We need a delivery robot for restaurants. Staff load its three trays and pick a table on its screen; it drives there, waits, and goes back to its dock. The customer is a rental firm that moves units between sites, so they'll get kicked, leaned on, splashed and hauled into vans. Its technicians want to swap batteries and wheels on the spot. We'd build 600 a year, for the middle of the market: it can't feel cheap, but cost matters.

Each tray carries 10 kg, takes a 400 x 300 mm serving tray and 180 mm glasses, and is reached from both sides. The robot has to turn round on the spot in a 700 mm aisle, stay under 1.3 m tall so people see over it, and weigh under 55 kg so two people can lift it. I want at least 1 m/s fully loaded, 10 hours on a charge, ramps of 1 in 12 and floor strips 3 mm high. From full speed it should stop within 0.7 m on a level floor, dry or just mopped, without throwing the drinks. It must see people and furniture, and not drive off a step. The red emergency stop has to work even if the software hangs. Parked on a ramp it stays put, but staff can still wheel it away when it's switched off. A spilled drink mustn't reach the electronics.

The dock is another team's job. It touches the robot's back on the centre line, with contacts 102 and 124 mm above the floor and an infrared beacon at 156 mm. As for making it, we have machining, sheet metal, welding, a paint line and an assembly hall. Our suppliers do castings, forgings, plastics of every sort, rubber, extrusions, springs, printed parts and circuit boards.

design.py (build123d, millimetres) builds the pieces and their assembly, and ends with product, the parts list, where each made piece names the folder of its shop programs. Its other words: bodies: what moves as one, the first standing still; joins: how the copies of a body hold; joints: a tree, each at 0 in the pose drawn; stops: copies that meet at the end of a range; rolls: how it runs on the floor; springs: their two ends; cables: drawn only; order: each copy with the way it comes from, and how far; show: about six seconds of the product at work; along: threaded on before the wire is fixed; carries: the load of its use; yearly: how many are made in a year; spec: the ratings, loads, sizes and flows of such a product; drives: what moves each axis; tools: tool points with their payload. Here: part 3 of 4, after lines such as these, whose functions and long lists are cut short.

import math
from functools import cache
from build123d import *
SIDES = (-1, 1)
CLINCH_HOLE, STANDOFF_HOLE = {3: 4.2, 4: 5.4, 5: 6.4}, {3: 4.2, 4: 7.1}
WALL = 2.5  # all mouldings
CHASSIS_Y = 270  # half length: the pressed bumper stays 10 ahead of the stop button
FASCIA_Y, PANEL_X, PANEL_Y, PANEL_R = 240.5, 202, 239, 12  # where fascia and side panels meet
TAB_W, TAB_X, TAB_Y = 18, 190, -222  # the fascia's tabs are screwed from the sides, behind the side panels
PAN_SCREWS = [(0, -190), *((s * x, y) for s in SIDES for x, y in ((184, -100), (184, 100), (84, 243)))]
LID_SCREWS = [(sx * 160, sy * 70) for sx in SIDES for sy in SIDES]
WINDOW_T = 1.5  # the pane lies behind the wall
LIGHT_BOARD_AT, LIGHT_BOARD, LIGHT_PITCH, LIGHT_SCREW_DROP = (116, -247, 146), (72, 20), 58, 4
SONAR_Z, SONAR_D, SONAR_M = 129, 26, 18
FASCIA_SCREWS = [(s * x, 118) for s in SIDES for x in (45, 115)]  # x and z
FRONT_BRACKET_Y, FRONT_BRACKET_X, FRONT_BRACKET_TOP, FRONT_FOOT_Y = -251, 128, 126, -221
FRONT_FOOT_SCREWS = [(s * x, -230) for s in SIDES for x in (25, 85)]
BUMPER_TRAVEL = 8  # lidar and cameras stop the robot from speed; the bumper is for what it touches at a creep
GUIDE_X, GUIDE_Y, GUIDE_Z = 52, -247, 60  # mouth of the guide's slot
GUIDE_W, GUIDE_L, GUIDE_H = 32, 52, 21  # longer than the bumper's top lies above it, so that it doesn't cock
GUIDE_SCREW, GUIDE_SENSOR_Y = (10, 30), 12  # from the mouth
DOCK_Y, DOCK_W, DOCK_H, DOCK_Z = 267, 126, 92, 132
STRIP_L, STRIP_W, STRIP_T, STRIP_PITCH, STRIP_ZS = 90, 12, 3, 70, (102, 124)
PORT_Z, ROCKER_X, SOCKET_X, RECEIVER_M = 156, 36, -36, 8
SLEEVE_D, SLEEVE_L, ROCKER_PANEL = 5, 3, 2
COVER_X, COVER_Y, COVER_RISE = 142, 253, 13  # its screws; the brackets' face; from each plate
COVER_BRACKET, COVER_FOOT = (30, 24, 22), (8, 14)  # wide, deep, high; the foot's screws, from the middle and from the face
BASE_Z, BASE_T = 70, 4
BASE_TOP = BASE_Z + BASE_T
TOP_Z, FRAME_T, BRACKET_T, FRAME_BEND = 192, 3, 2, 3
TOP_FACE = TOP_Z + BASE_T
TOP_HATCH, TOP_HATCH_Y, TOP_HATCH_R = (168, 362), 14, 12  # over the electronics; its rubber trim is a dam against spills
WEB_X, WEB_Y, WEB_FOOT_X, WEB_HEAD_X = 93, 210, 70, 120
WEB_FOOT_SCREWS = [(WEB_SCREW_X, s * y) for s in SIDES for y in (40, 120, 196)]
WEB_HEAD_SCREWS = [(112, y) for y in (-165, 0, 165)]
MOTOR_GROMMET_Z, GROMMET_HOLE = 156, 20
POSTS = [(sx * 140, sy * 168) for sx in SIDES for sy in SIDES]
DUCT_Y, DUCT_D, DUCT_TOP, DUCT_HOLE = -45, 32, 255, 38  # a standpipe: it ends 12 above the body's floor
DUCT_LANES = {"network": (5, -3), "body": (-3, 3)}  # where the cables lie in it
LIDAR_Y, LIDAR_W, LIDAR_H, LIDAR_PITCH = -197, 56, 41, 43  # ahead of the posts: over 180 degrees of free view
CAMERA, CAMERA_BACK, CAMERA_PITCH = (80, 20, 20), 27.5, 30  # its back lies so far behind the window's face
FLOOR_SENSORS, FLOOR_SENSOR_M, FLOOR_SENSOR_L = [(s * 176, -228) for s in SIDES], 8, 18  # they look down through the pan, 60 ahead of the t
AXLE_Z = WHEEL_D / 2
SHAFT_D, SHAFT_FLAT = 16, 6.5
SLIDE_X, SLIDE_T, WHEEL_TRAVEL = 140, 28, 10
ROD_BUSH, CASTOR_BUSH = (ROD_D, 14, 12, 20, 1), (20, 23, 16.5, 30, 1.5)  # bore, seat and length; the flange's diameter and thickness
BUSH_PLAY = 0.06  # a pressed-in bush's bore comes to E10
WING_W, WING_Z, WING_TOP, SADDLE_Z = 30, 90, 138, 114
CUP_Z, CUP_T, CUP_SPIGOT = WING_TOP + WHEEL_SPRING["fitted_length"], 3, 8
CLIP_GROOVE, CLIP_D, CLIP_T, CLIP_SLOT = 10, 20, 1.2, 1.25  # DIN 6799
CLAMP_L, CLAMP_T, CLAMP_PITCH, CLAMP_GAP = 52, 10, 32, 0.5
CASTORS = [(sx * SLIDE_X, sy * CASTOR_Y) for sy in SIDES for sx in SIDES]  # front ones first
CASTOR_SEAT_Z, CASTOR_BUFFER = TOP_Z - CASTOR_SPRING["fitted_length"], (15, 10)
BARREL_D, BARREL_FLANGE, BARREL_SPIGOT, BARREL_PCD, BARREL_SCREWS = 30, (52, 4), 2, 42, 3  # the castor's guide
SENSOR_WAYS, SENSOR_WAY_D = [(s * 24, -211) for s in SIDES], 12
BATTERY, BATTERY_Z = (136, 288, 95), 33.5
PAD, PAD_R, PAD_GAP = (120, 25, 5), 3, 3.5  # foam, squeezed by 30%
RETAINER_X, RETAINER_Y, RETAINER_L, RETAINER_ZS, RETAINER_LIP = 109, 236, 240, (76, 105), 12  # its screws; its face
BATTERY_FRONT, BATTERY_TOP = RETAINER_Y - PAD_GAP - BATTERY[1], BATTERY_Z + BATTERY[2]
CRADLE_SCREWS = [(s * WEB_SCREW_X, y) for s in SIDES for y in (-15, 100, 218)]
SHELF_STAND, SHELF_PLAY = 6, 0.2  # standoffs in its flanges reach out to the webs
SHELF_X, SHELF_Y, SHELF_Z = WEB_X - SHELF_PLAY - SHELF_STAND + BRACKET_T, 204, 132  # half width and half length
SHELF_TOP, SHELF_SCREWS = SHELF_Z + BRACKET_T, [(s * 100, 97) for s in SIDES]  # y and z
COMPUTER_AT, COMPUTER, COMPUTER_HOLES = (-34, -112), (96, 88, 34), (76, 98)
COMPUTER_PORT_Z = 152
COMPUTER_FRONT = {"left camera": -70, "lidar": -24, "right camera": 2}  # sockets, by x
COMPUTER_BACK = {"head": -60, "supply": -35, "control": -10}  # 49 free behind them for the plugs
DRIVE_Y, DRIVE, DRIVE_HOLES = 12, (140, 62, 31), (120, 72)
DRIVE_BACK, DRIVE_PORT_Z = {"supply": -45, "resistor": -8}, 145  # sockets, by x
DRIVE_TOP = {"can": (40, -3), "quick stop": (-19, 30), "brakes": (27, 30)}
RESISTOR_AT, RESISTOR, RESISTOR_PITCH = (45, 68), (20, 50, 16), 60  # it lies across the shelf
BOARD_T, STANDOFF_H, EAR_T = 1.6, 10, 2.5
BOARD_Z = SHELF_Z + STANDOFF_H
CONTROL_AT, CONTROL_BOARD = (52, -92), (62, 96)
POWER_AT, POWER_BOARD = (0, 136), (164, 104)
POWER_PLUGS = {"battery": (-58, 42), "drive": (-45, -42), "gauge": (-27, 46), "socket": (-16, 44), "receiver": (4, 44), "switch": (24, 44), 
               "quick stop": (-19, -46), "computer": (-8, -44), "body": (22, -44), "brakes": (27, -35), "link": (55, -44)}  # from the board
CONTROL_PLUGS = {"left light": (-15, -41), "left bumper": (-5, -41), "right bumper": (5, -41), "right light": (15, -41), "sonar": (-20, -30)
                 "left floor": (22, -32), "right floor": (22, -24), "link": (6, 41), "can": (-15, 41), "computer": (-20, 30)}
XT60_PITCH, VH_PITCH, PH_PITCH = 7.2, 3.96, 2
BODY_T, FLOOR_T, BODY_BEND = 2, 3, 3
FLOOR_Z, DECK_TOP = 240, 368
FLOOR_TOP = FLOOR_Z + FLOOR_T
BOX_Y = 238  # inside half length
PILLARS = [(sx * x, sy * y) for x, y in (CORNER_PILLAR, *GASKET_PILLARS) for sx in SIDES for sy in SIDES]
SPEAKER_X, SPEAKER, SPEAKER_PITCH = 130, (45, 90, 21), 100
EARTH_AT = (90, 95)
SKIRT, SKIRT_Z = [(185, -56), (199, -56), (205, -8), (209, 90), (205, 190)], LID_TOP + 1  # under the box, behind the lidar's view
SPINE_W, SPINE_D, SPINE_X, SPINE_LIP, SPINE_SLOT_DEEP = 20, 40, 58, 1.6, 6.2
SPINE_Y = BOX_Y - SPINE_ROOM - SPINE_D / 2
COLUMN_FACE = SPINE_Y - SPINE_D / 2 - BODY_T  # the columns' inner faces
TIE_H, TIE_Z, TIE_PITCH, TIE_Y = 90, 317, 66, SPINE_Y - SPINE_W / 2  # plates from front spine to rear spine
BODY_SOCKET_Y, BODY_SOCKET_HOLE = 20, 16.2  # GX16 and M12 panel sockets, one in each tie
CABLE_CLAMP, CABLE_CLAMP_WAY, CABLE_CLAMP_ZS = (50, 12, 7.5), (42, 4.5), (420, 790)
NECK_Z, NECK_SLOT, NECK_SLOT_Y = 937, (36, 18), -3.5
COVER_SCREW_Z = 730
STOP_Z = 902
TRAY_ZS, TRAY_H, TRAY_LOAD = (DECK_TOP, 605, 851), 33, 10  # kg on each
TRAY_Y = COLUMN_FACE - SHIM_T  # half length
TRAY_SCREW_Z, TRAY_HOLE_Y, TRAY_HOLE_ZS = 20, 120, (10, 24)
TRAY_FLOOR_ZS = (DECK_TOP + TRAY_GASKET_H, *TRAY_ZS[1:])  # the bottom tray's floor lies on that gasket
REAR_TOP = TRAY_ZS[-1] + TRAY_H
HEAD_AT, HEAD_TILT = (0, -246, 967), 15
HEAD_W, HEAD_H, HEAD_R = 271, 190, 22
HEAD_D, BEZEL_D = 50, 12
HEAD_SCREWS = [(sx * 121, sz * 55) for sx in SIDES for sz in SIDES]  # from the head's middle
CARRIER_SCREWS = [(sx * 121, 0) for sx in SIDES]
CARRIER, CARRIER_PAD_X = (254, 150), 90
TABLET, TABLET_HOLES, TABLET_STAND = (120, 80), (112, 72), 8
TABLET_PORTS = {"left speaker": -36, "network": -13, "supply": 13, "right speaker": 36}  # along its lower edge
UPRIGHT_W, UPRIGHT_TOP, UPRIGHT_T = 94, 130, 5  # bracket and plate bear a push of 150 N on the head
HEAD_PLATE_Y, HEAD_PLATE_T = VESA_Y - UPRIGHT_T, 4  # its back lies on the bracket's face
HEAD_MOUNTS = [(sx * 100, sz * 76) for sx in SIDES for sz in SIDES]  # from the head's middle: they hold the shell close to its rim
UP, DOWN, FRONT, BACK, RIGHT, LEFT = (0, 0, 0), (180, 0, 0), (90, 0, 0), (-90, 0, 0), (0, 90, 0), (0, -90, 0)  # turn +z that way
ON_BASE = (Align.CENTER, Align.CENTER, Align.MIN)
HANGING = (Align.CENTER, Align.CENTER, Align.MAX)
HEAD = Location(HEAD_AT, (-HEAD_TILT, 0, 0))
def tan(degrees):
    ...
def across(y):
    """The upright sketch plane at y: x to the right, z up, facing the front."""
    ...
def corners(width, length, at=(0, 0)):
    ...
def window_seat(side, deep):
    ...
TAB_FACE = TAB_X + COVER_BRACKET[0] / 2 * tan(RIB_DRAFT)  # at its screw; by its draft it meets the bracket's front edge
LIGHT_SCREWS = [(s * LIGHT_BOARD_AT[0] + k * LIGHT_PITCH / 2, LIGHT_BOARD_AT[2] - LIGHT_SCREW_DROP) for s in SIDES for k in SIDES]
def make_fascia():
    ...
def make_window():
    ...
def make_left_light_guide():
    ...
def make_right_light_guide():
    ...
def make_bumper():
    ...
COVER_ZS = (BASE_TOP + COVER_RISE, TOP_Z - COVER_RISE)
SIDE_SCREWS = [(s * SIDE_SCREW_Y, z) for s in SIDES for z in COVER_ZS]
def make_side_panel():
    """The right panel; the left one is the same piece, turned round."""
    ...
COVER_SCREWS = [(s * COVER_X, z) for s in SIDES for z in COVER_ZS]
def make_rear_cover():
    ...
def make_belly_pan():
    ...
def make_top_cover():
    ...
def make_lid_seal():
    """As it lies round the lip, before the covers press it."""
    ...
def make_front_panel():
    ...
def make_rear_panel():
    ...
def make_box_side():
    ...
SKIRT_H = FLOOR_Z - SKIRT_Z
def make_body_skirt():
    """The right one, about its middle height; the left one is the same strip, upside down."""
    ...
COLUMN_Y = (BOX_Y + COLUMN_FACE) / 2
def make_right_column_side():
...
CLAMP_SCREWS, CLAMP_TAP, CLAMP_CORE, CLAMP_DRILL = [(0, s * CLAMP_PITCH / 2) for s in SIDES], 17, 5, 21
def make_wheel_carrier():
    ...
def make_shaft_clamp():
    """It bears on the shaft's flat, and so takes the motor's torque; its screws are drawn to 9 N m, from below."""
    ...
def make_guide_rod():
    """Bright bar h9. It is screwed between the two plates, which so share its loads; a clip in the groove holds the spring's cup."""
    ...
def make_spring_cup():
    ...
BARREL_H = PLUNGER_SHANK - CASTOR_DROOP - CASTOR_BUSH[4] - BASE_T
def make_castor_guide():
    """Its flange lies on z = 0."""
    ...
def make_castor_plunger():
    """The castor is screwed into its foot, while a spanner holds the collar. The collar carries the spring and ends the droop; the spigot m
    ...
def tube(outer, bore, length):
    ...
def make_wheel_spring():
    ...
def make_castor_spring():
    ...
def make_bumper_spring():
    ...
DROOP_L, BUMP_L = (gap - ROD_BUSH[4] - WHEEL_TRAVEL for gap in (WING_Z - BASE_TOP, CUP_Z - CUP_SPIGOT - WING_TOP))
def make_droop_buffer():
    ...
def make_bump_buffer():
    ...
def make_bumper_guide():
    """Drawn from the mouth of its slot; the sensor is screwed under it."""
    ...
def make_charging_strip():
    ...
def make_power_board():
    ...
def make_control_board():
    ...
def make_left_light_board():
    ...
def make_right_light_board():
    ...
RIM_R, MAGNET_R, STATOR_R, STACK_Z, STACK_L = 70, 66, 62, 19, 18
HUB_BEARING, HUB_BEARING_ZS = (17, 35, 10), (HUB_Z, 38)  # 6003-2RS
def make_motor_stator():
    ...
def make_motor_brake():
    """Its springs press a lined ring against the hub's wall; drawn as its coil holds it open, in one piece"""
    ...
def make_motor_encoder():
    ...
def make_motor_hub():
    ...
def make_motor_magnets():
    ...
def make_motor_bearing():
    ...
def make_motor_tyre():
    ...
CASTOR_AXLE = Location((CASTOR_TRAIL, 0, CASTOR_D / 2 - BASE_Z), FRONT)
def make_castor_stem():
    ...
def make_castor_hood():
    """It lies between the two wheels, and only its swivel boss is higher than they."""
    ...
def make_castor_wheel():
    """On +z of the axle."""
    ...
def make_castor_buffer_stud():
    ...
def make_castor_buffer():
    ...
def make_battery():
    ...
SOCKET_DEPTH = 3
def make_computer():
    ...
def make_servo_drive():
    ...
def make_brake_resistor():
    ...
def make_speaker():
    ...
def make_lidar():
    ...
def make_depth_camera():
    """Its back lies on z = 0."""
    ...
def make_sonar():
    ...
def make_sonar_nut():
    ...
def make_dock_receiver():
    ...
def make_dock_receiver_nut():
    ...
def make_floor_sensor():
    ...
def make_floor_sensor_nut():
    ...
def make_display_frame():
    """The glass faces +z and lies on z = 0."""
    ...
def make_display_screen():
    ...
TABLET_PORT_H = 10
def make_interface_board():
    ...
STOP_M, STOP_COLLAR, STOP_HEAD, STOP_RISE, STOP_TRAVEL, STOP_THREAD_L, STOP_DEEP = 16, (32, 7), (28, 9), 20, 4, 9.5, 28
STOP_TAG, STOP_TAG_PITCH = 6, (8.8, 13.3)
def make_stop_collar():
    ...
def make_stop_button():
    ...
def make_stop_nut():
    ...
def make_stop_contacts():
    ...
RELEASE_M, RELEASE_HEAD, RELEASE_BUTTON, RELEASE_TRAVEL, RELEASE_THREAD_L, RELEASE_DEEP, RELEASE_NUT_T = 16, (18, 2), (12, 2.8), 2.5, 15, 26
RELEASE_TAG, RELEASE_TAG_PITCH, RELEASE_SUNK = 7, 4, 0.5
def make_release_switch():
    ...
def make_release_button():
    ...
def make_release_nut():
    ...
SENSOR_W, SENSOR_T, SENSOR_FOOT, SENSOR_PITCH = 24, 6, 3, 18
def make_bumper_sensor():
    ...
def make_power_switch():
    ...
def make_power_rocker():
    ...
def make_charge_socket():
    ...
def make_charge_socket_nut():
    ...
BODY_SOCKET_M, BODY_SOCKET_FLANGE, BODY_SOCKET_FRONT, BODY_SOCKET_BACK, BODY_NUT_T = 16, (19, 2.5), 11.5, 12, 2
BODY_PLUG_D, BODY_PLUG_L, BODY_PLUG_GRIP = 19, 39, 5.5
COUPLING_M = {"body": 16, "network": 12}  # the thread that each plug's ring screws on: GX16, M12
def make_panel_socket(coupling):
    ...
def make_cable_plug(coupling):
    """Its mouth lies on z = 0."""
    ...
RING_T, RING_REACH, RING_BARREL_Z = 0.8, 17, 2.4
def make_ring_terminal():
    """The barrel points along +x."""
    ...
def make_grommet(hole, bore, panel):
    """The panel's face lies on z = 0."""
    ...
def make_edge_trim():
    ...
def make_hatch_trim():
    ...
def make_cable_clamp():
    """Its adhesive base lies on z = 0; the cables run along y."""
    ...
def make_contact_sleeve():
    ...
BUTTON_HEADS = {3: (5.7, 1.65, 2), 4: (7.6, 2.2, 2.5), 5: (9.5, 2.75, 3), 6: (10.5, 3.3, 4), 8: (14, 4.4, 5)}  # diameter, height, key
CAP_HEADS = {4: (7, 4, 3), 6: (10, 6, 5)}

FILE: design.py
PAN_HEADS = {2.9: (5.5, 2.4)}
WASHER_D, WASHER_T = 10, 1  # ISO 7089, M5


def keyed(part, top, key, depth):
    with BuildPart() as screw:
        add(part)
        with BuildSketch(Plane.XY.offset(top)):
            RegularPolygon(key / 2, 6, major_radius=False)
        extrude(amount=-depth, mode=Mode.SUBTRACT)
    return screw.part


@cache
def make_button_screw(d, length):
    head, high, key = BUTTON_HEADS[d]
    with BuildPart() as screw:
        with BuildSketch(Plane.XZ):
            with BuildLine():
                Polyline((0.2 * head, high), (0, high), (0, -length), (0.4 * d, -length), (d / 2, 0.1 * d - length), (d / 2, 0), (head / 2, 0), (head / 2, 0.15 * high))
                RadiusArc((head / 2, 0.15 * high), (0.2 * head, high), -0.6 * head)
            make_face()
        revolve(axis=Axis.Z)
    return keyed(screw.part, high, key, 0.6 * high)


def make_washer_screw(d, length):
    """A button head over a captive washer, which lies on z = 0."""
    with BuildPart() as screw:
        with Locations((0, 0, WASHER_T)):
            add(make_button_screw(d, length))
        Cylinder(WASHER_D / 2, WASHER_T, align=ON_BASE)
    return screw.part


def make_cap_screw(d, length):
    head, high, key = CAP_HEADS[d]
    with BuildPart() as screw:
        Cylinder(head / 2, high, align=ON_BASE)
        Cylinder(d / 2, length, align=HANGING)
        chamfer(screw.edges().group_by(Axis.Z)[-1] + screw.edges().group_by(Axis.Z)[0], 0.1 * d)
    return keyed(screw.part, high, key, 0.55 * high)


def make_countersunk_screw(d, length):
    with BuildPart() as screw:
        Cone(d / 2, 1.12 * d, 0.62 * d, align=HANGING)
        Cylinder(d / 2, length, align=HANGING)
    return keyed(screw.part, 0, 2, 1.2)


def make_tapping_screw(d, length):
    head, high = PAN_HEADS[d]
    with BuildPart() as screw:
        Cylinder(head / 2, high, align=ON_BASE)
        fillet(screw.edges().group_by(Axis.Z)[-1], 0.45 * high)
        Cylinder(d / 2, length - 0.8 * d, align=HANGING)
        with Locations((0, 0, -length)):
            Cone(0.1 * d, d / 2, 0.8 * d, align=ON_BASE)
        with Locations(Location((0, 0, high), (0, 0, 0)), Location((0, 0, high), (0, 0, 90))):
            Box(0.5 * head, 0.2 * d, high, mode=Mode.SUBTRACT)
    return screw.part


def make_shoulder_screw(d, length, thread, thread_l, head, high):
    """ISO 7379: the shoulder's end lies on z = 0."""
    with BuildPart() as screw:
        Cylinder(d / 2 - 0.02, length, align=ON_BASE)
        with Locations((0, 0, length)):
            Cylinder(head / 2, high, align=ON_BASE)
        Cylinder(thread / 2, thread_l, align=HANGING)
        chamfer(screw.edges().group_by(Axis.Z)[-1] + screw.edges().group_by(Axis.Z)[0], 0.5)
    return keyed(screw.part, length + high, d / 2, 0.6 * high)


def make_nut(d, flats, high, collar=0):
    with BuildPart() as nut:
        with BuildSketch():
            RegularPolygon(flats / 2, 6, major_radius=False)
        extrude(amount=high)
        if collar:
            Cylinder(0.45 * flats, high + collar, align=ON_BASE)
        Cylinder(d / 2, high + collar, align=ON_BASE, mode=Mode.SUBTRACT)
    return nut.part


def make_e_clip():
    """It opens toward +y; its three lobes aren't drawn"""
    with BuildPart() as clip:
        add(tube(CLIP_D, CLIP_GROOVE, CLIP_T))
        Box(0.84 * CLIP_GROOVE, CLIP_D, CLIP_T, align=(Align.CENTER, Align.MIN, Align.MIN), mode=Mode.SUBTRACT)
    return clip.part


def make_clinch_nut(d, body, high):
    with BuildPart() as nut:
        Cylinder(body / 2, high, align=ON_BASE)
        Cylinder(CLINCH_HOLE[d] / 2, 0.9, align=HANGING)
        Cylinder(d / 2, 4 * high, mode=Mode.SUBTRACT)
    return nut.part


def make_standoff(d, length):
    return tube(STANDOFF_HOLE[d], d, length)


def make_bumper_insert():
    with BuildPart() as insert:
        Cylinder(3, 10, align=HANGING)
        Cylinder(2.5, 10, align=HANGING, mode=Mode.SUBTRACT)
    return insert.part


def make_flanged_bush(bore, seat, length, flange, thick):
    """The flange seats on z = 0."""
    with BuildPart() as bush:
        Cylinder(seat / 2, length - thick, align=HANGING)
        chamfer(bush.edges().group_by(Axis.Z)[0], 0.4)
        Cylinder(flange / 2, thick, align=ON_BASE)
        Cylinder((bore + BUSH_PLAY) / 2, 2 * length, mode=Mode.SUBTRACT)
        chamfer(bush.edges().group_by(Axis.Z)[-1].sort_by(SortBy.RADIUS)[0], 0.3)
    return bush.part


SLOT_NUT_L, SLOT_NUT_T, SLOT_NUT_NECK, SLOT_NUT_BALL = 14, 3.1, 1.3, 3


def make_slot_nut():
    """Its shoulders lie on z = 0, the slot runs along x. The sprung ball bears on the slot's floor, and keeps the nut at its height."""
    with BuildPart() as nut:
        with Locations((2.5, 0, 0)):
            Box(SLOT_NUT_L, 10, SLOT_NUT_T, align=HANGING)
            chamfer(nut.edges().group_by(Axis.Z)[0].filter_by(Axis.X), 1)
            Box(SLOT_NUT_L, 5.8, SLOT_NUT_NECK, align=ON_BASE)
        with Locations((6.5, 0, SPINE_LIP - SPINE_SLOT_DEEP + SLOT_NUT_BALL / 2 + 0.02)):
            Sphere(SLOT_NUT_BALL / 2)
        Cylinder(2.5, 10, mode=Mode.SUBTRACT)
    return nut.part


# ---------------------------------------------------------------- where the copies sit

PLACES = {}
HERE, TURNED = Location(), Rot(0, 0, 180)
OUTWARD = {-1: LEFT, 1: RIGHT}
HANDS = {-1: "left", 1: "right"}


def fit(piece, *places):
    """Adds copies of a piece, and gives their names."""
    known = PLACES.setdefault(piece, [])
    known += places
    return [f"{piece}-{n + 1}" for n in range(len(known) - len(places), len(known))]


def level(places, z, turn=UP):
    return [Location((x, y, z), turn) for x, y in places]


def upright(places, y, turn):
    return [Location((x, y, z), turn) for x, z in places]


def within(frame, places):
    return [frame * place for place in places]


# Frame
base_plate, cradle, top_plate = fit("Base plate", HERE), fit("Battery cradle", HERE), fit("Top plate", HERE)
webs = fit("Frame web", TURNED, HERE)
cradle_screws = fit("Screw M4x6", *level(CRADLE_SCREWS, BASE_Z - BRACKET_T, DOWN))

web_screws = fit("Screw M4x8", *level(both_sides(WEB_FOOT_SCREWS), BASE_TOP + FRAME_T))
web_nuts = [fit("Clinch nut M4", *level([(s * x, y) for x, y in WEB_HEAD_SCREWS], TOP_Z - FRAME_T, DOWN)) for s in SIDES]
top_plate_screws = fit("Screw M4x10", *level(both_sides(WEB_HEAD_SCREWS), TOP_FACE))
web_grommets = fit("Motor grommet", *(Location((s * (WEB_X + FRAME_T), 0, MOTOR_GROMMET_Z), OUTWARD[s]) for s in SIDES))
hatch_trim = fit("Hatch trim", Pos(0, TOP_HATCH_Y, TOP_FACE))
base_grommets = fit("Small grommet", *level(SENSOR_WAYS, BASE_TOP))
posts = fit("Post", *level(POSTS, TOP_FACE))
post_screws = fit("Screw M8x16", *level(POSTS, TOP_Z, DOWN))
body_screws = fit("Screw M8x16", *level(POSTS, FLOOR_TOP))

# Castors, trailing, and their sprung plungers
SWIVELS = level(CASTORS, BASE_Z, (0, 0, 90))
CASTOR_WHEELS = [swivel * CASTOR_AXLE * Rot(turn) for swivel in SWIVELS for turn in (UP, DOWN)]
castor_stems, castor_hoods, castor_wheels = fit("Castor stem", *SWIVELS), fit("Castor hood", *SWIVELS), fit("Castor wheel", *CASTOR_WHEELS)
barrels, barrel_screws = fit("Castor guide", *BARRELS), fit("Screw M4x8", *level(BARREL_FEET, BASE_TOP + BARREL_FLANGE[1]))
barrel_bushes = [fit("Castor bush", barrel * Location((0, 0, -BARREL_SPIGOT), DOWN), barrel * Pos(0, 0, BARREL_H)) for barrel in BARRELS]
plungers, castor_springs = fit("Castor plunger", *level(CASTORS, BASE_Z)), fit("Castor spring", *level(CASTORS, CASTOR_SEAT_Z))
castor_buffers, buffer_studs = (fit(piece, *level(CASTORS, TOP_Z)) for piece in ("Castor buffer", "Castor buffer stud"))

# Drive wheels and their slides, left then right
AXLES = level(both_sides([(SLIDE_X, 0)]), AXLE_Z)
MOTORS = [Plane((s * (SLIDE_X + SLIDE_T / 2), 0, AXLE_Z), x_dir=(0, 0, -1), z_dir=(s, 0, 0)).location for s in SIDES]
rods = fit("Guide rod", *level(RODS, BASE_TOP))
rod_foot_screws, rod_head_screws = fit("Screw M6x12", *level(RODS, BASE_Z, DOWN)), fit("Screw M6x12", *level(RODS, TOP_FACE))
wheel_carriers = fit("Wheel carrier", *AXLES)
bushes = [fit("Rod bush", *level(pair, WING_Z, DOWN), *level(pair, WING_TOP)) for pair in (RODS[:2], RODS[2:])]  # lower ones first
clamps = fit("Shaft clamp", *(axle * Pos(0, 0, -SHAFT_FLAT - CLAMP_T) for axle in AXLES))
clamp_screws = [fit("Cap screw M6x25", *within(axle, level(CLAMP_SCREWS, -SHAFT_FLAT - CLAMP_T, DOWN))) for axle in AXLES]
stators, encoders, brakes = fit("Motor stator", *MOTORS), fit("Motor encoder", *MOTORS), fit("Motor brake", *MOTORS)
hubs, magnets, tyres = fit("Motor hub", *MOTORS), fit("Motor magnets", *MOTORS), fit("Motor tyre", *MOTORS)
hub_bearings = [fit("Motor bearing", *(motor * Pos(0, 0, z) for z in HUB_BEARING_ZS)) for motor in MOTORS]
droop_buffers, bump_buffers = fit("Droop buffer", *level(RODS, BASE_TOP)), fit("Bump buffer", *level(RODS, CUP_Z - CUP_SPIGOT - BUMP_L))
wheel_springs, cups = fit("Wheel spring", *level(RODS, WING_TOP)), fit("Spring cup", *level(RODS, CUP_Z))
cup_clips = fit(f"E-clip {CLIP_GROOVE}", *level(RODS, CUP_Z + CUP_T))

# Battery and electronics
battery, shelf = fit("Battery", Pos(0, BATTERY_FRONT + BATTERY[1] / 2, BATTERY_Z)), fit("Electronics shelf", HERE)
retainer, retainer_screws = fit("Battery retainer", HERE), fit("Screw M4x8", *upright(RETAINER_SCREWS, RETAINER_Y + BRACKET_T, BACK))
battery_pad = fit("Foam pad", Location((0, RETAINER_Y, RETAINER_ZS[1] - PAD[1] / 2), FRONT))
shelf_stands = [fit("Standoff M4x6", *(Location((s * (SHELF_X - BRACKET_T), y, z), OUTWARD[s]) for y, z in SHELF_SCREWS)) for s in SIDES]
shelf_screws = fit("Screw M4x8", *(Location((s * (WEB_X + FRAME_T), y, z), OUTWARD[s]) for s in SIDES for y, z in SHELF_SCREWS))
computer, servo_drive = fit("Navigation computer", Pos(*COMPUTER_AT, SHELF_TOP)), fit("Servo drive", Pos(0, DRIVE_Y, SHELF_TOP))
resistor = fit("Brake resistor", Location((*RESISTOR_AT, SHELF_TOP), (0, 0, 90)))
case_nuts = fit("Clinch nut M3", *level(CASE_SCREWS, SHELF_Z, DOWN))
case_screws = fit("Screw M3x6", *level(CASE_SCREWS, SHELF_TOP + EAR_T))
shelf_standoffs = fit("Standoff M3x10", *level(BOARD_SCREWS, SHELF_Z))
boards = fit("Control board", Pos(*CONTROL_AT, BOARD_Z)) + fit("Power board", Pos(*POWER_AT, BOARD_Z))
board_screws = fit("Screw M3x6", *level(BOARD_SCREWS, BOARD_Z + BOARD_T))

# Lidar, cameras and floor sensors
CAMERAS = [camera_place(s) * across(0).location for s in SIDES]
lidar, lidar_screws = fit("Lidar", Pos(0, LIDAR_Y, TOP_FACE)), fit("Screw M3x8", *level(LIDAR_SCREWS, TOP_Z, DOWN))
camera_brackets, cameras = fit("Camera bracket", *map(camera_place, SIDES)), fit("Depth camera", *CAMERAS)
camera_screws = [fit("Screw M3x6", *within(camera, level(both_sides([(CAMERA_PITCH / 2, 0)]), -BRACKET_T, DOWN))) for camera in CAMERAS]
hanger_screws = fit("Screw M3x6", *level(CAMERA_HANGERS, TOP_Z - BRACKET_T, DOWN))
floor_sensors, floor_sensor_nuts = fit("Floor sensor", *level(FLOOR_SENSORS, BASE_Z, DOWN)), fit("Floor sensor nut", *level(FLOOR_SENSORS, BASE_TOP))

# Fascia
fascia, fascia_bracket = fit("Fascia", HERE), fit("Fascia bracket", HERE)
windows = fit("Camera window", *(window_seat(s, WALL + WINDOW_T).location for s in SIDES))
light_guides = fit("Left light guide", HERE) + fit("Right light guide", HERE)
LIGHT_BOARDS = upright(both_sides([LIGHT_BOARD_AT[::2]]), LIGHT_BOARD_AT[1] + BOARD_T, FRONT)
light_boards = fit("Left light board", LIGHT_BOARDS[0]) + fit("Right light board", LIGHT_BOARDS[1])
light_screws = fit("Tapping screw 2.9x9.5", *upright(LIGHT_SCREWS, LIGHT_BOARD_AT[1] + BOARD_T, BACK))
fascia_screws = fit("Tapping screw 2.9x9.5", *upright(FASCIA_SCREWS, FRONT_BRACKET_Y + BRACKET_T, BACK))
foot_nuts = fit("Clinch nut M4", *level(FRONT_FOOT_SCREWS, BASE_TOP + BRACKET_T))
foot_screws = fit("Screw M4x8", *level(FRONT_FOOT_SCREWS, BASE_Z, DOWN))
sonar = fit("Sonar", Location((0, -CHASSIS_Y, SONAR_Z), FRONT))
sonar_nut = fit("Sonar nut", Location((0, WALL + 0.03 - CHASSIS_Y, SONAR_Z), BACK))

# Bumper
GUIDES = both_sides([(GUIDE_X, GUIDE_Z)])
SENSORS = level(both_sides([(GUIDE_X, GUIDE_Y + GUIDE_SENSOR_Y)]), BASE_Z - GUIDE_H, DOWN)
bumper, guides = fit("Bumper", HERE), fit("Bumper guide", *upright(GUIDES, GUIDE_Y, UP))
bumper_inserts = fit("Insert M5x10", *upright(GUIDES, GUIDE_Y - BUMPER_TRAVEL, BACK))
bumper_pins = fit("Bumper screw", *upright(GUIDES, GUIDE_Y - BUMPER_TRAVEL, BACK))
bumper_springs = fit("Bumper spring", *upright(GUIDES, GUIDE_Y, FRONT))
guide_screws = fit("Cap screw M4x25", *level(GUIDE_SCREWS, BASE_Z - GUIDE_H, DOWN))
sensors = fit("Bumper sensor", *SENSORS)
sensor_screws = [fit("Tapping screw 2.9x13", *within(sensor, level(both_sides([(SENSOR_PITCH / 2, 0)]), SENSOR_T))) for sensor in SENSORS]

# Other covers
side_panels, rear_cover = fit("Side panel", TURNED, HERE), fit("Rear cover", HERE)
belly_pan, top_cover, lid_seal = fit("Belly pan", HERE), fit("Top cover", HERE), fit("Lid seal", HERE)
tab_screws = fit("Screw M4x8", *(Location((s * (TAB_FACE + WALL), TAB_Y, COVER_ZS[1]), OUTWARD[s]) for s in SIDES))
side_screws = fit("Screw M4x8", *(Location((s * (PANEL_X + WALL), y, z), OUTWARD[s]) for s in SIDES for y, z in SIDE_SCREWS))
pan_screws, lid_screws = fit("Screw M4x8", *level(PAN_SCREWS, BASE_Z - WALL, DOWN)), fit("Screw M4x8", *level(LID_SCREWS, TOP_FACE + WALL))
HEELS = LOWER_HEELS + UPPER_HEELS
cover_brackets = fit("Cover bracket", *HEELS)
bracket_nuts = fit("Clinch nut M4", *(heel * Location((0, -BRACKET_T, COVER_RISE), FRONT) for heel in HEELS))
bracket_screws = [fit("Screw M4x6", *within(heel, level([(s * COVER_FOOT[0], -COVER_FOOT[1]) for s in SIDES], BRACKET_T))) for heel in HEELS]
rear_screws = fit("Screw M4x8", *upright(COVER_SCREWS, COVER_Y + WALL, BACK))

# Charging strips and ports; each left screw clamps strip, sleeve and ring terminal, metal on metal
RINGS, PLAIN_STUDS = ([(s * STRIP_PITCH / 2, z) for z in STRIP_ZS] for s in SIDES)
POWER_SWITCH = Location((ROCKER_X, DOCK_Y - WALL + ROCKER_PANEL, PORT_Z), BACK)
strips = fit("Charging strip", *upright([(0, z) for z in STRIP_ZS], DOCK_Y, BACK))
strip_screws = fit("Countersunk screw M3x12", *upright(RINGS + PLAIN_STUDS, DOCK_Y + STRIP_T, BACK))
sleeves, rings = fit("Contact sleeve", *upright(RINGS, DOCK_Y, FRONT)), fit("Ring terminal", *upright(RINGS, DOCK_Y - SLEEVE_L, FRONT))
strip_nuts = fit("Lock nut M3", *upright(RINGS, DOCK_Y - SLEEVE_L - RING_T, FRONT), *upright(PLAIN_STUDS, DOCK_Y - WALL, FRONT))
power_switch, rocker = fit("Power switch", POWER_SWITCH), fit("Power rocker", POWER_SWITCH)
ports = fit("Charge socket", Location((SOCKET_X, DOCK_Y, PORT_Z), BACK)) + fit("Dock receiver", Location((0, DOCK_Y, PORT_Z), BACK))
port_nuts = fit("Charge socket nut", Location((SOCKET_X, DOCK_Y - WALL, PORT_Z), FRONT)) + fit("Dock receiver nut", Location((0, DOCK_Y - WALL, PORT_Z), FRONT))

# Body shell
body_floor, deck = fit("Body floor", HERE), fit("Deck", HERE)
end_panels, box_sides = fit("Front panel", HERE) + fit("Rear panel", TURNED), fit("Box side", TURNED, HERE)
skirts = fit("Body skirt", *(Location((0, 0, SKIRT_Z + SKIRT_H / 2), (0, turn, 0)) for turn in (180, 0)))
deck_sealant, tray_gasket = fit("Deck sealant", HERE), fit("Tray gasket", Pos(0, 0, DECK_TOP))
front_sides = fit("Left column side", Pos(0, -COLUMN_Y)) + fit("Right column side", Pos(0, -COLUMN_Y))
rear_sides = fit("Rear column side", Pos(0, COLUMN_Y) * TURNED, Pos(0, COLUMN_Y))
caps = fit("Neck plate", Pos(0, -SPINE_Y, NECK_Z)) + fit("Column cap", Pos(0, SPINE_Y, REAR_TOP - FLOOR_T) * TURNED)
STAYS = [end * Pos(0, -BOX_Y, COVER_SCREW_Z) for end in (HERE, TURNED)]
stays, stay_nuts = fit("Column stay", *STAYS), fit("Clinch nut M5", *(stay * Location((0, STAY_DEEP - BODY_T, 0), FRONT) for stay in STAYS))
pillars = fit("Deck pillar", *level(PILLARS, FLOOR_TOP))
pillar_screws, deck_screws = fit("Screw M4x10", *level(PILLARS, FLOOR_Z, DOWN)), fit("Screw M4x10", *level(PILLARS, DECK_TOP))
speakers = fit("Speaker", *level(both_sides([(SPEAKER_X, 0)]), FLOOR_TOP))
floor_nuts = fit("Clinch nut M3", *level([*SPEAKER_SCREWS, EARTH_AT], FLOOR_Z, DOWN))
speaker_screws = fit("Screw M3x8", *level(SPEAKER_SCREWS, FLOOR_TOP + EAR_T))
earth_ring, earth_screw = fit("Ring terminal", Location((*EARTH_AT, FLOOR_TOP), (0, 0, -90))), fit("Screw M3x6", Pos(*EARTH_AT, FLOOR_TOP + RING_T))
neck_trim = fit("Edge trim", Pos(0, NECK_SLOT_Y - SPINE_Y, NECK_Z + FLOOR_T))
cable_clamps = [fit("Cable clamp", *within(end, upright([(0, z) for z in CABLE_CLAMP_ZS], -BOX_Y, BACK))) for end in (HERE, TURNED)]
STOP = Location((0, -BOX_Y - BODY_T, STOP_Z), FRONT)
stop_collar, stop_button, stop_contacts = fit("Stop collar", STOP), fit("Stop button", STOP), fit("Stop contacts", STOP)
stop_nut = fit("Stop nut", Location((0, -BOX_Y, STOP_Z), BACK))
RELEASE = Pos(0, SPINE_Y, REAR_TOP)
release_switch, release_button = fit("Release switch", RELEASE), fit("Release button", RELEASE)
release_nut = fit("Release nut", RELEASE * Location((0, 0, -FLOOR_T), DOWN))

# Spines and trays; front first
SPINES = [(sx * SPINE_X, sy) for sy in SIDES for sx in SIDES]
TO_TRAYS = {-1: BACK, 1: FRONT}
spines = [*fit("Front spine", *level(both_sides([(SPINE_X, -SPINE_Y)]), FLOOR_TOP)), *fit("Rear spine", *level(both_sides([(SPINE_X, SPINE_Y)]), FLOOR_TOP))]
slot_nuts = [fit("Slot nut", *(Plane((x, s * (COLUMN_FACE + BODY_T + SPINE_LIP), z), x_dir=(0, 0, 1), z_dir=(0, -s, 0)).location for z in COLUMN_SCREW_ZS)) for x, s in SPINES]
TIE_HOLES = [[Vector(x - math.copysign(SPINE_W / 2, x), s * TIE_Y, TIE_Z + k * TIE_PITCH / 2) for k in SIDES] for x, s in SPINES]
TIE_SEATS = [[Plane(hole, x_dir=(0, 0, 1), z_dir=(-hole.X, 0, 0)) for hole in pair] for pair in TIE_HOLES]
tie_nuts = [fit("Slot nut", *(seat.offset(-SPINE_LIP).location for seat in pair)) for pair in TIE_SEATS]
tie_screws = [fit("Washer screw M5x8", *(seat.offset(BODY_T).location for pair in TIE_SEATS[i::2] for seat in pair)) for i in (0, 1)]
TIES = [Plane((s * (SPINE_X - SPINE_W / 2), 0, TIE_Z), x_dir=(0, s, 0), z_dir=(-s, 0, 0)).location for s in SIDES]
BODY_SOCKETS = {name: tie * Pos(BODY_SOCKET_Y, 0) for name, tie in zip(("network", "body"), TIES)}
PLUG_MOUTH = BODY_SOCKET_FRONT - BODY_PLUG_GRIP
ties, body_sockets, socket_nuts, body_plugs = fit("Spine tie", *TIES), [], [], []
for kind, place in BODY_SOCKETS.items():
    body_sockets += fit(f"{kind.title()} socket", place)
    socket_nuts += fit(f"{kind.title()} socket nut", place * Pos(0, 0, BODY_T))
    body_plugs += fit(f"{kind.title()} plug", place * Pos(0, 0, PLUG_MOUTH))
spine_screws = fit("Screw M5x16", *level(SPINE_SCREWS, FLOOR_Z, DOWN))
cap_screws = fit("Screw M5x16", *level([(x, y + SPINE_Y) for x, y in SPINE_BORES], REAR_TOP))
neck_screws = fit("Screw M5x16", *level([(x, y - SPINE_Y) for x, y in SPINE_BORES], NECK_Z + FLOOR_T + UPRIGHT_T))
column_covers = fit("Front column cover", HERE) + fit("Rear column cover", TURNED)
cover_screws = fit("Washer screw M5x8", *(Location((x, s * COLUMN_FACE, COVER_SCREW_Z), TO_TRAYS[s]) for s in SIDES for x in (-SPINE_X, 0, SPINE_X)))
TRAY_KINDS = ("Bottom", "Upper", "Upper")
trays = [fit(f"{kind} tray floor", Pos(0, 0, floor)) + fit(f"{kind} tray rim", Pos(0, 0, z) * TURNED, Pos(0, 0, z))
         for kind, z, floor in zip(TRAY_KINDS, TRAY_ZS, TRAY_FLOOR_ZS)]
shims = [fit("Tray shim", *(end * Location((0, -TRAY_Y, z + TRAY_SCREW_Z), FRONT) for end in (HERE, TURNED))) for z in TRAY_ZS]
tray_screws = [fit("Washer screw M5x12", *(Location((x, s * (TRAY_Y - BODY_T), z + TRAY_SCREW_Z), TO_TRAYS[s]) for x, s in SPINES)) for z in TRAY_ZS]

# Head
TABLET_Y, TABLET_SCREWS = BEZEL_D + TABLET_STAND, in_head(corners(*TABLET_HOLES))
PANEL = HEAD * Location((0, WALL, HEAD_H / 2), FRONT)
head_bracket, head_back, bezel = fit("Head bracket", HERE), fit("Head back", HEAD), fit("Head bezel", HEAD)
display = fit("Display frame", PANEL) + fit("Display screen", PANEL)
carrier = fit("Display carrier", HEAD * Location((0, BEZEL_D + BODY_T, HEAD_H / 2), FRONT))
display_pads = fit("Foam pad", *(HEAD * Location((s * CARRIER_PAD_X, BEZEL_D, HEAD_H / 2), FRONT) * Rot(0, 0, 90) for s in SIDES))
carrier_standoffs = fit("Standoff M3x8", *within(HEAD, upright(TABLET_SCREWS, BEZEL_D, BACK)))
tablet = fit("Interface board", HEAD * Location((0, TABLET_Y, HEAD_H / 2), BACK) * TURNED)
tablet_screws = fit("Screw M3x6", *within(HEAD, upright(TABLET_SCREWS, TABLET_Y + BOARD_T, BACK)))
carrier_screws = fit("Tapping screw 2.9x9.5", *within(HEAD, upright(in_head(CARRIER_SCREWS), BEZEL_D + BODY_T, BACK)))
head_screws = fit("Tapping screw 2.9x13", *within(HEAD, upright(in_head(HEAD_SCREWS), BEZEL_D + BODY_T + WALL, BACK)))
head_plate = fit("Head plate", HEAD * Location((0, HEAD_PLATE_Y, 0), FRONT))
vesa_screws, mount_nuts = (fit(piece, *within(HEAD, upright(places, HEAD_PLATE_Y - HEAD_PLATE_T, FRONT)))
                           for piece, places in (("Screw M4x10", VESA_SCREWS), ("Clinch nut M4", in_head(HEAD_MOUNTS))))
mount_screws = fit("Screw M4x10", *within(HEAD, upright(in_head(HEAD_MOUNTS), HEAD_PLATE_Y + WALL, BACK)))


def copies(name, piece):
    return [place * piece for place in PLACES[name]]


if __name__ == "__main__":
    assembly = Compound(children=[
        *copies("Base plate", make_base_plate()),  # Base plate
        *copies("Battery cradle", make_battery_cradle()),  # Battery cradle
        *copies("Top plate", make_top_plate()),  # Top plate
        *copies("Frame web", make_frame_web()),  # Frame web
        *copies("Motor grommet", make_grommet(GROMMET_HOLE, 6, FRAME_T)),  # Motor grommet
        *copies("Hatch trim", make_hatch_trim()),  # Hatch trim
        *copies("Small grommet", make_grommet(SENSOR_WAY_D, 7, BASE_T)),  # Small grommet
        *copies("Post", make_post()),  # Post
        *copies("Castor stem", make_castor_stem()),  # Castor stem
        *copies("Castor hood", make_castor_hood()),  # Castor hood
        *copies("Castor wheel", make_castor_wheel()),  # Castor wheel
        *copies("Castor guide", make_castor_guide()),  # Castor guide
        *copies("Castor bush", make_flanged_bush(*CASTOR_BUSH)),  # Castor bush
        *copies("Castor plunger", make_castor_plunger()),  # Castor plunger
        *copies("Castor spring", make_castor_spring()),  # Castor spring
        *copies("Castor buffer", make_castor_buffer()),  # Castor buffer
        *copies("Castor buffer stud", make_castor_buffer_stud()),  # Castor buffer stud
        *copies("Guide rod", make_guide_rod()),  # Guide rod
        *copies("Wheel carrier", make_wheel_carrier()),  # Wheel carrier
        *copies("Rod bush", make_flanged_bush(*ROD_BUSH)),  # Rod bush
        *copies("Shaft clamp", make_shaft_clamp()),  # Shaft clamp
        *copies("Motor stator", make_motor_stator()),  # Motor stator
        *copies("Motor encoder", make_motor_encoder()),  # Motor encoder
        *copies("Motor brake", make_motor_brake()),  # Motor brake
        *copies("Motor hub", make_motor_hub()),  # Motor hub
        *copies("Motor magnets", make_motor_magnets()),  # Motor magnets
        *copies("Motor tyre", make_motor_tyre()),  # Motor tyre
        *copies("Motor bearing", make_motor_bearing()),  # Motor bearing
        *copies("Droop buffer", make_droop_buffer()),  # Droop buffer
        *copies("Bump buffer", make_bump_buffer()),  # Bump buffer
        *copies("Wheel spring", make_wheel_spring()),  # Wheel spring
        *copies("Spring cup", make_spring_cup()),  # Spring cup
        *copies("Battery", make_battery()),  # Battery
        *copies("Electronics shelf", make_electronics_shelf()),  # Electronics shelf
        *copies("Battery retainer", make_battery_retainer()),  # Battery retainer
        *copies("Foam pad", make_foam_pad()),  # Foam pad
        *copies("Navigation computer", make_computer()),  # Navigation computer
        *copies("Servo drive", make_servo_drive()),  # Servo drive
        *copies("Brake resistor", make_brake_resistor()),  # Brake resistor
        *copies("Control board", make_control_board()),  # Control board
        *copies("Power board", make_power_board()),  # Power board
        *copies("Lidar", make_lidar()),  # Lidar
        *copies("Camera bracket", make_camera_bracket()),  # Camera bracket
        *copies("Depth camera", make_depth_camera()),  # Depth camera
        *copies("Floor sensor", make_floor_sensor()),  # Floor sensor
        *copies("Floor sensor nut", make_floor_sensor_nut()),  # Floor sensor nut
        *copies("Fascia", make_fascia()),  # Fascia
        *copies("Fascia bracket", make_fascia_bracket()),  # Fascia bracket
        *copies("Camera window", make_window()),  # Camera window
        *copies("Left light guide", make_left_light_guide()),  # Left light guide
        *copies("Right light guide", make_right_light_guide()),  # Right light guide
        *copies("Left light board", make_left_light_board()),  # Left light board
        *copies("Right light board", make_right_light_board()),  # Right light board
        *copies("Sonar", make_sonar()),  # Sonar
        *copies("Sonar nut", make_sonar_nut()),  # Sonar nut
        *copies("Bumper", make_bumper()),  # Bumper
        *copies("Bumper guide", make_bumper_guide()),  # Bumper guide
        *copies("Bumper screw", make_shoulder_screw(6, GUIDE_L + BUMPER_TRAVEL, 5, 9.5, 10, 4.5)),  # Bumper screw
        *copies("Bumper spring", make_bumper_spring()),  # Bumper spring
        *copies("Bumper sensor", make_bumper_sensor()),  # Bumper sensor
        *copies("Side panel", make_side_panel()),  # Side panel
        *copies("Rear cover", make_rear_cover()),  # Rear cover
        *copies("Belly pan", make_belly_pan()),  # Belly pan
        *copies("Top cover", make_top_cover()),  # Top cover
        *copies("Lid seal", make_lid_seal()),  # Lid seal
        *copies("Cover bracket", make_cover_bracket()),  # Cover bracket
        *copies("Charging strip", make_charging_strip()),  # Charging strip
        *copies("Contact sleeve", make_contact_sleeve()),  # Contact sleeve
        *copies("Ring terminal", make_ring_terminal()),  # Ring terminal
        *copies("Power switch", make_power_switch()),  # Power switch
        *copies("Power rocker", make_power_rocker()),  # Power rocker
        *copies("Charge socket", make_charge_socket()),  # Charge socket
        *copies("Dock receiver", make_dock_receiver()),  # Dock receiver
        *copies("Charge socket nut", make_charge_socket_nut()),  # Charge socket nut
        *copies("Dock receiver nut", make_dock_receiver_nut()),  # Dock receiver nut
        *copies("Body floor", make_body_floor()),  # Body floor
        *copies("Deck", make_deck()),  # Deck
        *copies("Deck sealant", make_deck_sealant()),  # Deck sealant
        *copies("Tray gasket", make_tray_gasket()),  # Tray gasket
        *copies("Front panel", make_front_panel()),  # Front panel
        *copies("Rear panel", make_rear_panel()),  # Rear panel
        *copies("Box side", make_box_side()),  # Box side
        *copies("Body skirt", make_body_skirt()),  # Body skirt
        *copies("Left column side", make_left_column_side()),  # Left column side
        *copies("Right column side", make_right_column_side()),  # Right column side
        *copies("Rear column side", make_rear_column_side()),  # Rear column side
        *copies("Neck plate", make_neck_plate()),  # Neck plate
        *copies("Column cap", make_column_cap()),  # Column cap
        *copies("Column stay", make_column_stay()),  # Column stay
        *copies("Deck pillar", make_deck_pillar()),  # Deck pillar
        *copies("Speaker", make_speaker()),  # Speaker
        *copies("Edge trim", make_edge_trim()),  # Edge trim
        *copies("Cable clamp", make_cable_clamp()),  # Cable clamp
        *copies("Stop collar", make_stop_collar()),  # Stop collar
        *copies("Stop button", make_stop_button()),  # Stop button
        *copies("Stop contacts", make_stop_contacts()),  # Stop contacts
        *copies("Stop nut", make_stop_nut()),  # Stop nut
        *copies("Release switch", make_release_switch()),  # Release switch
        *copies("Release button", make_release_button()),  # Release button
        *copies("Release nut", make_release_nut()),  # Release nut
        *copies("Front spine", make_front_spine()),  # Front spine
        *copies("Rear spine", make_rear_spine()),  # Rear spine

        *copies("Slot nut", make_slot_nut()),  # Slot nut
        *copies("Washer screw M5x8", make_washer_screw(5, 8)),  # Washer screw M5x8
        *copies("Spine tie", make_spine_tie()),  # Spine tie
        *copies("Network socket", make_panel_socket(COUPLING_M["network"])),  # Network socket
        *copies("Network socket nut", make_nut(BODY_SOCKET_M, 18, BODY_NUT_T)),  # Network socket nut
        *copies("Network plug", make_cable_plug(COUPLING_M["network"])),  # Network plug
        *copies("Body socket", make_panel_socket(COUPLING_M["body"])),  # Body socket
        *copies("Body socket nut", make_nut(BODY_SOCKET_M, 18, BODY_NUT_T)),  # Body socket nut
        *copies("Body plug", make_cable_plug(COUPLING_M["body"])),  # Body plug
        *copies("Front column cover", make_front_column_cover()),  # Front column cover
        *copies("Rear column cover", make_rear_column_cover()),  # Rear column cover
        *copies("Bottom tray floor", make_bottom_tray_floor()),  # Bottom tray floor
        *copies("Bottom tray rim", make_bottom_tray_rim()),  # Bottom tray rim
        *copies("Upper tray floor", make_upper_tray_floor()),  # Upper tray floor
        *copies("Upper tray rim", make_upper_tray_rim()),  # Upper tray rim
        *copies("Tray shim", make_tray_shim()),  # Tray shim
        *copies("Washer screw M5x12", make_washer_screw(5, 12)),  # Washer screw M5x12
        *copies("Head bracket", make_head_bracket()),  # Head bracket
        *copies("Head plate", make_head_plate()),  # Head plate
        *copies("Head back", make_head_back()),  # Head back
        *copies("Head bezel", make_head_bezel()),  # Head bezel
        *copies("Display frame", make_display_frame()),  # Display frame
        *copies("Display screen", make_display_screen()),  # Display screen
        *copies("Display carrier", make_display_carrier()),  # Display carrier
        *copies("Interface board", make_interface_board()),  # Interface board
        *copies("Cap screw M4x25", make_cap_screw(4, 25)),  # Cap screw M4x25
        *copies("Cap screw M6x25", make_cap_screw(6, 25)),  # Cap screw M6x25
        *copies("Clinch nut M3", make_clinch_nut(3, 6.3, 1.5)),  # Clinch nut M3
        *copies("Clinch nut M4", make_clinch_nut(4, 7.9, 2)),  # Clinch nut M4
        *copies("Clinch nut M5", make_clinch_nut(5, 8.7, 2)),  # Clinch nut M5
        *copies("Countersunk screw M3x12", make_countersunk_screw(3, 12)),  # Countersunk screw M3x12
        *copies("E-clip 10", make_e_clip()),  # E-clip 10
        *copies("Insert M5x10", make_bumper_insert()),  # Insert M5x10
        *copies("Lock nut M3", make_nut(3, 5.5, 2.4, 1.6)),  # Lock nut M3
        *copies("Screw M3x6", make_button_screw(3, 6)),  # Screw M3x6
        *copies("Screw M3x8", make_button_screw(3, 8)),  # Screw M3x8
        *copies("Screw M4x10", make_button_screw(4, 10)),  # Screw M4x10
        *copies("Screw M4x6", make_button_screw(4, 6)),  # Screw M4x6
        *copies("Screw M4x8", make_button_screw(4, 8)),  # Screw M4x8
        *copies("Screw M5x16", make_button_screw(5, 16)),  # Screw M5x16
        *copies("Screw M6x12", make_button_screw(6, 12)),  # Screw M6x12
        *copies("Screw M8x16", make_button_screw(8, 16)),  # Screw M8x16
        *copies("Standoff M3x10", make_standoff(3, STANDOFF_H)),  # Standoff M3x10
        *copies("Standoff M3x8", make_standoff(3, TABLET_STAND)),  # Standoff M3x8
        *copies("Standoff M4x6", make_standoff(4, SHELF_STAND)),  # Standoff M4x6
        *copies("Tapping screw 2.9x13", make_tapping_screw(2.9, 13)),  # Tapping screw 2.9x13
        *copies("Tapping screw 2.9x9.5", make_tapping_screw(2.9, 9.5)),  # Tapping screw 2.9x9.5
    ])

# ---------------------------------------------------------------- cables

CABLE_BEND = 3.2  # radius, in diameters
POLES = ((-1, "black"), (1, "red"))
PLUG_Z = BOARD_Z + BOARD_T
LOOM_Z, BOX_LOOM_Z = 178, 264  # heights at which the cables cross the chassis and the box
LOOP_X, LOOP_YS = 112, (SHELF_Y + 10, SHELF_Y + 30)  # service loops: the rear cover comes 150 away with its leads plugged in
LOOP_ZS = {"socket": 184, "receiver": 178, "switch": 172, "strips": 165}
PORT_Y = TABLET_Y + BOARD_T + TABLET_PORT_H / 2  # the head's sockets, from its face
RISER_Y = head_point(0, PORT_Y, 0)[1]
CLAMPED_Y, STEP_ZS = CABLE_CLAMP[2] / 2 - BOX_Y, (805, 845)  # up the front panel in the clamps, then back to pass the stop button


def cable(d, colour, *turns, ends_on="frame", last=0):
    """Straight runs from turn to turn, joined by bends; the last few points may ride on another body."""
    points = [Vector(turn) for turn in turns]
    ways = [(b - a).normalized() for a, b in zip(points, points[1:])]
    path = [(points[0], ways[0])]
    for turn, before, after in zip(points[1:], ways, ways[1:]):
        reach = CABLE_BEND * d * tan(before.get_angle(after) / 2)
        path += [(turn - before * reach, before), (turn + after * reach, after)]
    path.append((points[-1], ways[-1]))
    bodies = ["frame"] * (len(path) - last) + [ends_on] * last
    return {"d": d, "finish": f"{colour} plastic", "through": [[body, list(point), list(way)] for body, (point, way) in zip(bodies, path)]}


def plug(name, z=LOOM_Z, aside=0):
    """Straight up from a plug of the power board."""
    at = Vector(POWER_AT) + POWER_PLUGS[name] + (aside, 0)
    return [(at.X, at.Y, PLUG_Z), (at.X, at.Y, z)]


def control_plug(name, z=LOOM_Z):
    at = Vector(CONTROL_AT) + CONTROL_PLUGS[name]
    return [(at.X, at.Y, PLUG_Z), (at.X, at.Y, z)]


def computer_port(name, lead):
    """Straight out of one of the computer's sockets."""
    side, x = (-1, COMPUTER_FRONT[name]) if name in COMPUTER_FRONT else (1, COMPUTER_BACK[name])
    face = COMPUTER_AT[1] + side * COMPUTER[1] / 2
    return [(x, face - side * SOCKET_DEPTH, COMPUTER_PORT_Z), (x, face + side * lead, COMPUTER_PORT_Z)]


def head_port(name, lead):
    x, edge = TABLET_PORTS[name], (HEAD_H - TABLET[1]) / 2
    return [head_point(x, PORT_Y, edge - lead), head_point(x, PORT_Y, edge + SOCKET_DEPTH)]


def body_link(name, lead):
    """Up through the duct, and into its plug in the box."""
    (x, y), socket = DUCT_LANES[name], BODY_SOCKETS[name]
    tail = [tuple((socket * Pos(0, 0, PLUG_MOUTH + BODY_PLUG_L + z)).position) for z in (lead, 0)]
    return [(x, DUCT_Y + y, LOOM_Z), (x, DUCT_Y + y, DUCT_TOP + 25), *tail]


def socket_back(name, lead, aside=(0, 0)):
    """Straight out of the back of one of the body's sockets."""
    return [tuple((BODY_SOCKETS[name] * Pos(*aside, -BODY_SOCKET_BACK - z)).position) for z in (0, lead)]


def battery_cable(d, colour, start):
    """Back over the shelf's edge, and down into the battery's top."""
    (x, _, z), y = start[1], SHELF_Y + 18
    return cable(d, colour, *start, (x, y, z), (x, y, BATTERY_TOP))


def battery_lead(pole, colour):
    return battery_cable(4.5, colour, plug("battery", LOOM_Z + 4, pole * XT60_PITCH / 2))


def gauge_lead():
    return battery_cable(3, "violet", plug("gauge", LOOM_Z + 4))


DRIVE_REAR, DRIVE_TOP_Z = DRIVE_Y + DRIVE[1] / 2, SHELF_TOP + DRIVE[2]


def drive_lead(pole, colour):
    start = plug("drive", LOOM_Z, pole * XT60_PITCH / 2)
    x, y = start[1][0], DRIVE_REAR + 24
    return cable(4, colour, *start, (x, y, LOOM_Z), (x, y, DRIVE_PORT_Z), (x, DRIVE_REAR - SOCKET_DEPTH, DRIVE_PORT_Z))


def resistor_lead(pole, colour):
    x, y = DRIVE_BACK["resistor"] - 3 * pole, RESISTOR_AT[1] + 3 * pole
    return cable(2.4, colour, (RESISTOR_AT[0] - RESISTOR[1] / 2, y, DRIVE_PORT_Z), (x, y, DRIVE_PORT_Z), (x, DRIVE_REAR - SOCKET_DEPTH, DRIVE_PORT_Z))


def drive_top(name):
    return [(*DRIVE_TOP[name], LOOM_Z + 4), (*DRIVE_TOP[name], DRIVE_TOP_Z - SOCKET_DEPTH)]


def strip_lead(pole, colour):
    (ring_x, z), high = RINGS[pole < 0], LOOP_ZS["strips"]
    start = plug("strips", high, pole * VH_PITCH / 2)
    x, y, out, near, far = start[1][0], DOCK_Y - SLEEVE_L - RING_BARREL_Z, LOOP_X - 2 * pole, LOOP_YS[0] + 2 * (1 + pole), LOOP_YS[1] + 10
    loop = [(x, near, high), (out, near, high), (out, far, high), (out, far, z), (12, far, z)]
    return cable(3, colour, *start, *loop, (0, y, z), (ring_x + RING_REACH, y, z))


def twin(d, *turns, pitch=PH_PITCH, spread=(PH_PITCH / 2, 0, 0)):
    """A black and a red wire side by side, from a plug of that pitch; spread is half the distance between their far terminals."""
    def wire(pole):
        shifts = [(pitch / 2, 0, 0), (pitch / 2, 0, 1), *[(1, -1, 1)] * (len(turns) - 4), spread, spread]
        return [Vector(turn) + Vector(shift) * pole for turn, shift in zip(turns, shifts)]
    return [cable(d, colour, *wire(pole)) for pole, colour in POLES]


def port_loop(name, x, deep):
    """From its plug out to the side above the battery, and back to a part of the rear cover."""
    (near, far), z = LOOP_YS, LOOP_ZS[name]
    start = plug(name, z)
    return [*start, (start[1][0], near, z), (LOOP_X, near, z), (LOOP_X, far, z), (x, far, PORT_Z), (x, DOCK_Y - deep, PORT_Z)]


def port_wires(name, x, deep, pitch):
    return twin(2.4, *port_loop(name, x, deep), pitch=VH_PITCH, spread=(1.2, 0, pitch / 2))


def motor_cable(side):
    """A loop beside the carrier gives the slack."""
    lane, loop_z = WEB_X + FRAME_T + 3.6, AXLE_Z + 39
    turns = [(DRIVE[0] / 2 - SOCKET_DEPTH, 0, MOTOR_GROMMET_Z), (lane + 18, 0, MOTOR_GROMMET_Z), (lane + 12, -50, MOTOR_GROMMET_Z + 6), (lane + 4, -50, loop_z),
             (lane, 0, loop_z), (lane, 0, AXLE_Z), (SLIDE_X + SLIDE_T / 2 + STACK_Z, 0, AXLE_Z)]
    return cable(6, "black", *((side * x, y, z) for x, y, z in turns), ends_on=f"{HANDS[side]} carrier", last=3)


def camera_cable(side):
    socket = [tuple((CAMERAS[side > 0] * Pos(0, 0, z)).position) for z in (-25, SOCKET_DEPTH)]
    return cable(3.5, "black", *computer_port(f"{HANDS[side]} camera", 18), *socket)


BOARD_FRONT = CONTROL_AT[1] - CONTROL_BOARD[1] / 2 - 15  # from there the cables slope down under the cameras


def light_wires(side):
    start, (x, y, z) = control_plug(f"{HANDS[side]} light", 165), LIGHT_BOARD_AT
    lane, z = start[1][0], z - LIGHT_SCREW_DROP
    return twin(1.5, *start, (lane, BOARD_FRONT, 165), (lane, -WEB_Y - 10, z), (side * x, -WEB_Y - 10, z), (side * x, y + BOARD_T, z))


def bumper_cable(side):
    start, (x, y) = control_plug(f"{HANDS[side]} bumper", 168), SENSOR_WAYS[side > 0]
    lane, low = start[1][0], BASE_Z - GUIDE_H - SENSOR_T / 2
    return cable(3, "black", *start, (lane, BOARD_FRONT, 168), (x, y, SHELF_TOP + 12), (x, y, low), (side * GUIDE_X, y, low),
                 (side * GUIDE_X, GUIDE_Y + GUIDE_SENSOR_Y + SENSOR_FOOT, low))


def floor_cable(side):
    """Forward under the cameras, and along behind the fascia to its corner."""
    start, (x, y), z = control_plug(f"{HANDS[side]} floor", 166 + 3 * side), FLOOR_SENSORS[side > 0], 155
    lane = start[1][0] + 2 * side
    return cable(3, "black", *start, (lane, BOARD_FRONT, start[1][2]), (lane, y, z), (x, y, z), (x, y, BASE_Z + FLOOR_SENSOR_L))


def riser(x, z, y):
    """From the height z in the box up the column, and back to y."""
    return [(x, CLAMPED_Y, z), (x, CLAMPED_Y, STEP_ZS[0]), (x, y, STEP_ZS[1])]


def under_tie(start, x, z):
    """From a socket's back, under its tie, to the lane x in the box's front."""
    return [*start, (start[1][0], DUCT_Y - 55, z), (x, DUCT_Y - 115, z)]


def head_cable(name, start):
    x, z = TABLET_PORTS[name], BOX_LOOM_Z
    return cable(4, "grey", *under_tie(start, x, z), *riser(x, z, RISER_Y), *head_port(name, (HEAD_H - TABLET[1]) / 2))


def speaker_wires(side):
    x, y, z, lane = side * SPEAKER_X, -SPEAKER[1] / 2, FLOOR_TOP + SPEAKER[2] / 2, side * TABLET_PORTS["supply"]
    neck = [(lane, RISER_Y + 4.6, height) for height in (STOP_Z, HEAD_AT[2])]
    return twin(1.5, (x, y, z), (x, y - 30, z + 6), (lane + side * 5, 10 - COLUMN_FACE, z + 6), *riser(lane + side * 5, z + 6, RISER_Y + 4.6), *neck, *head_port(f"{HANDS[side]} speaker", 20))


def stop_cable():
    """Its four cores part under the contacts."""
    tags, fork = STOP_DEEP + STOP_TAG - BOX_Y - BODY_T, STOP_Z - 40
    cores = [cable(1.2, "yellow", (0, tags, fork), (x, tags + 5, fork + 12), (x, tags + 5, STOP_Z + z), (x, tags, STOP_Z + z)) for x, z in corners(*STOP_TAG_PITCH)]
    low = BOX_LOOM_Z - 7
    return [cable(4.5, "yellow", *under_tie(socket_back("body", 17, (-3, 2)), 0, low), *riser(0, low, tags), (0, tags, fork)), *cores]


def release_cable():
    """Up the rear column in its clamps; its two cores part under the button."""
    start, tags = socket_back("body", 36, (3, -2)), REAR_TOP - RELEASE_DEEP - RELEASE_TAG
    fork = (0, SPINE_Y, tags - 15)
    cores = [cable(1.2, colour, fork, (x, SPINE_Y, tags - 6), (x, SPINE_Y, tags)) for x, (_, colour) in zip((0, RELEASE_TAG_PITCH), POLES)]
    low = [(start[1][0], SHELF_Y / 2, BOX_LOOM_Z), (0, COLUMN_FACE - 30, BOX_LOOM_Z), (0, -CLAMPED_Y, BOX_LOOM_Z)]
    return [cable(3, "blue", *start, *low, (0, -CLAMPED_Y, STEP_ZS[0]), (0, SPINE_Y, fork[2] - 10), fork), *cores]
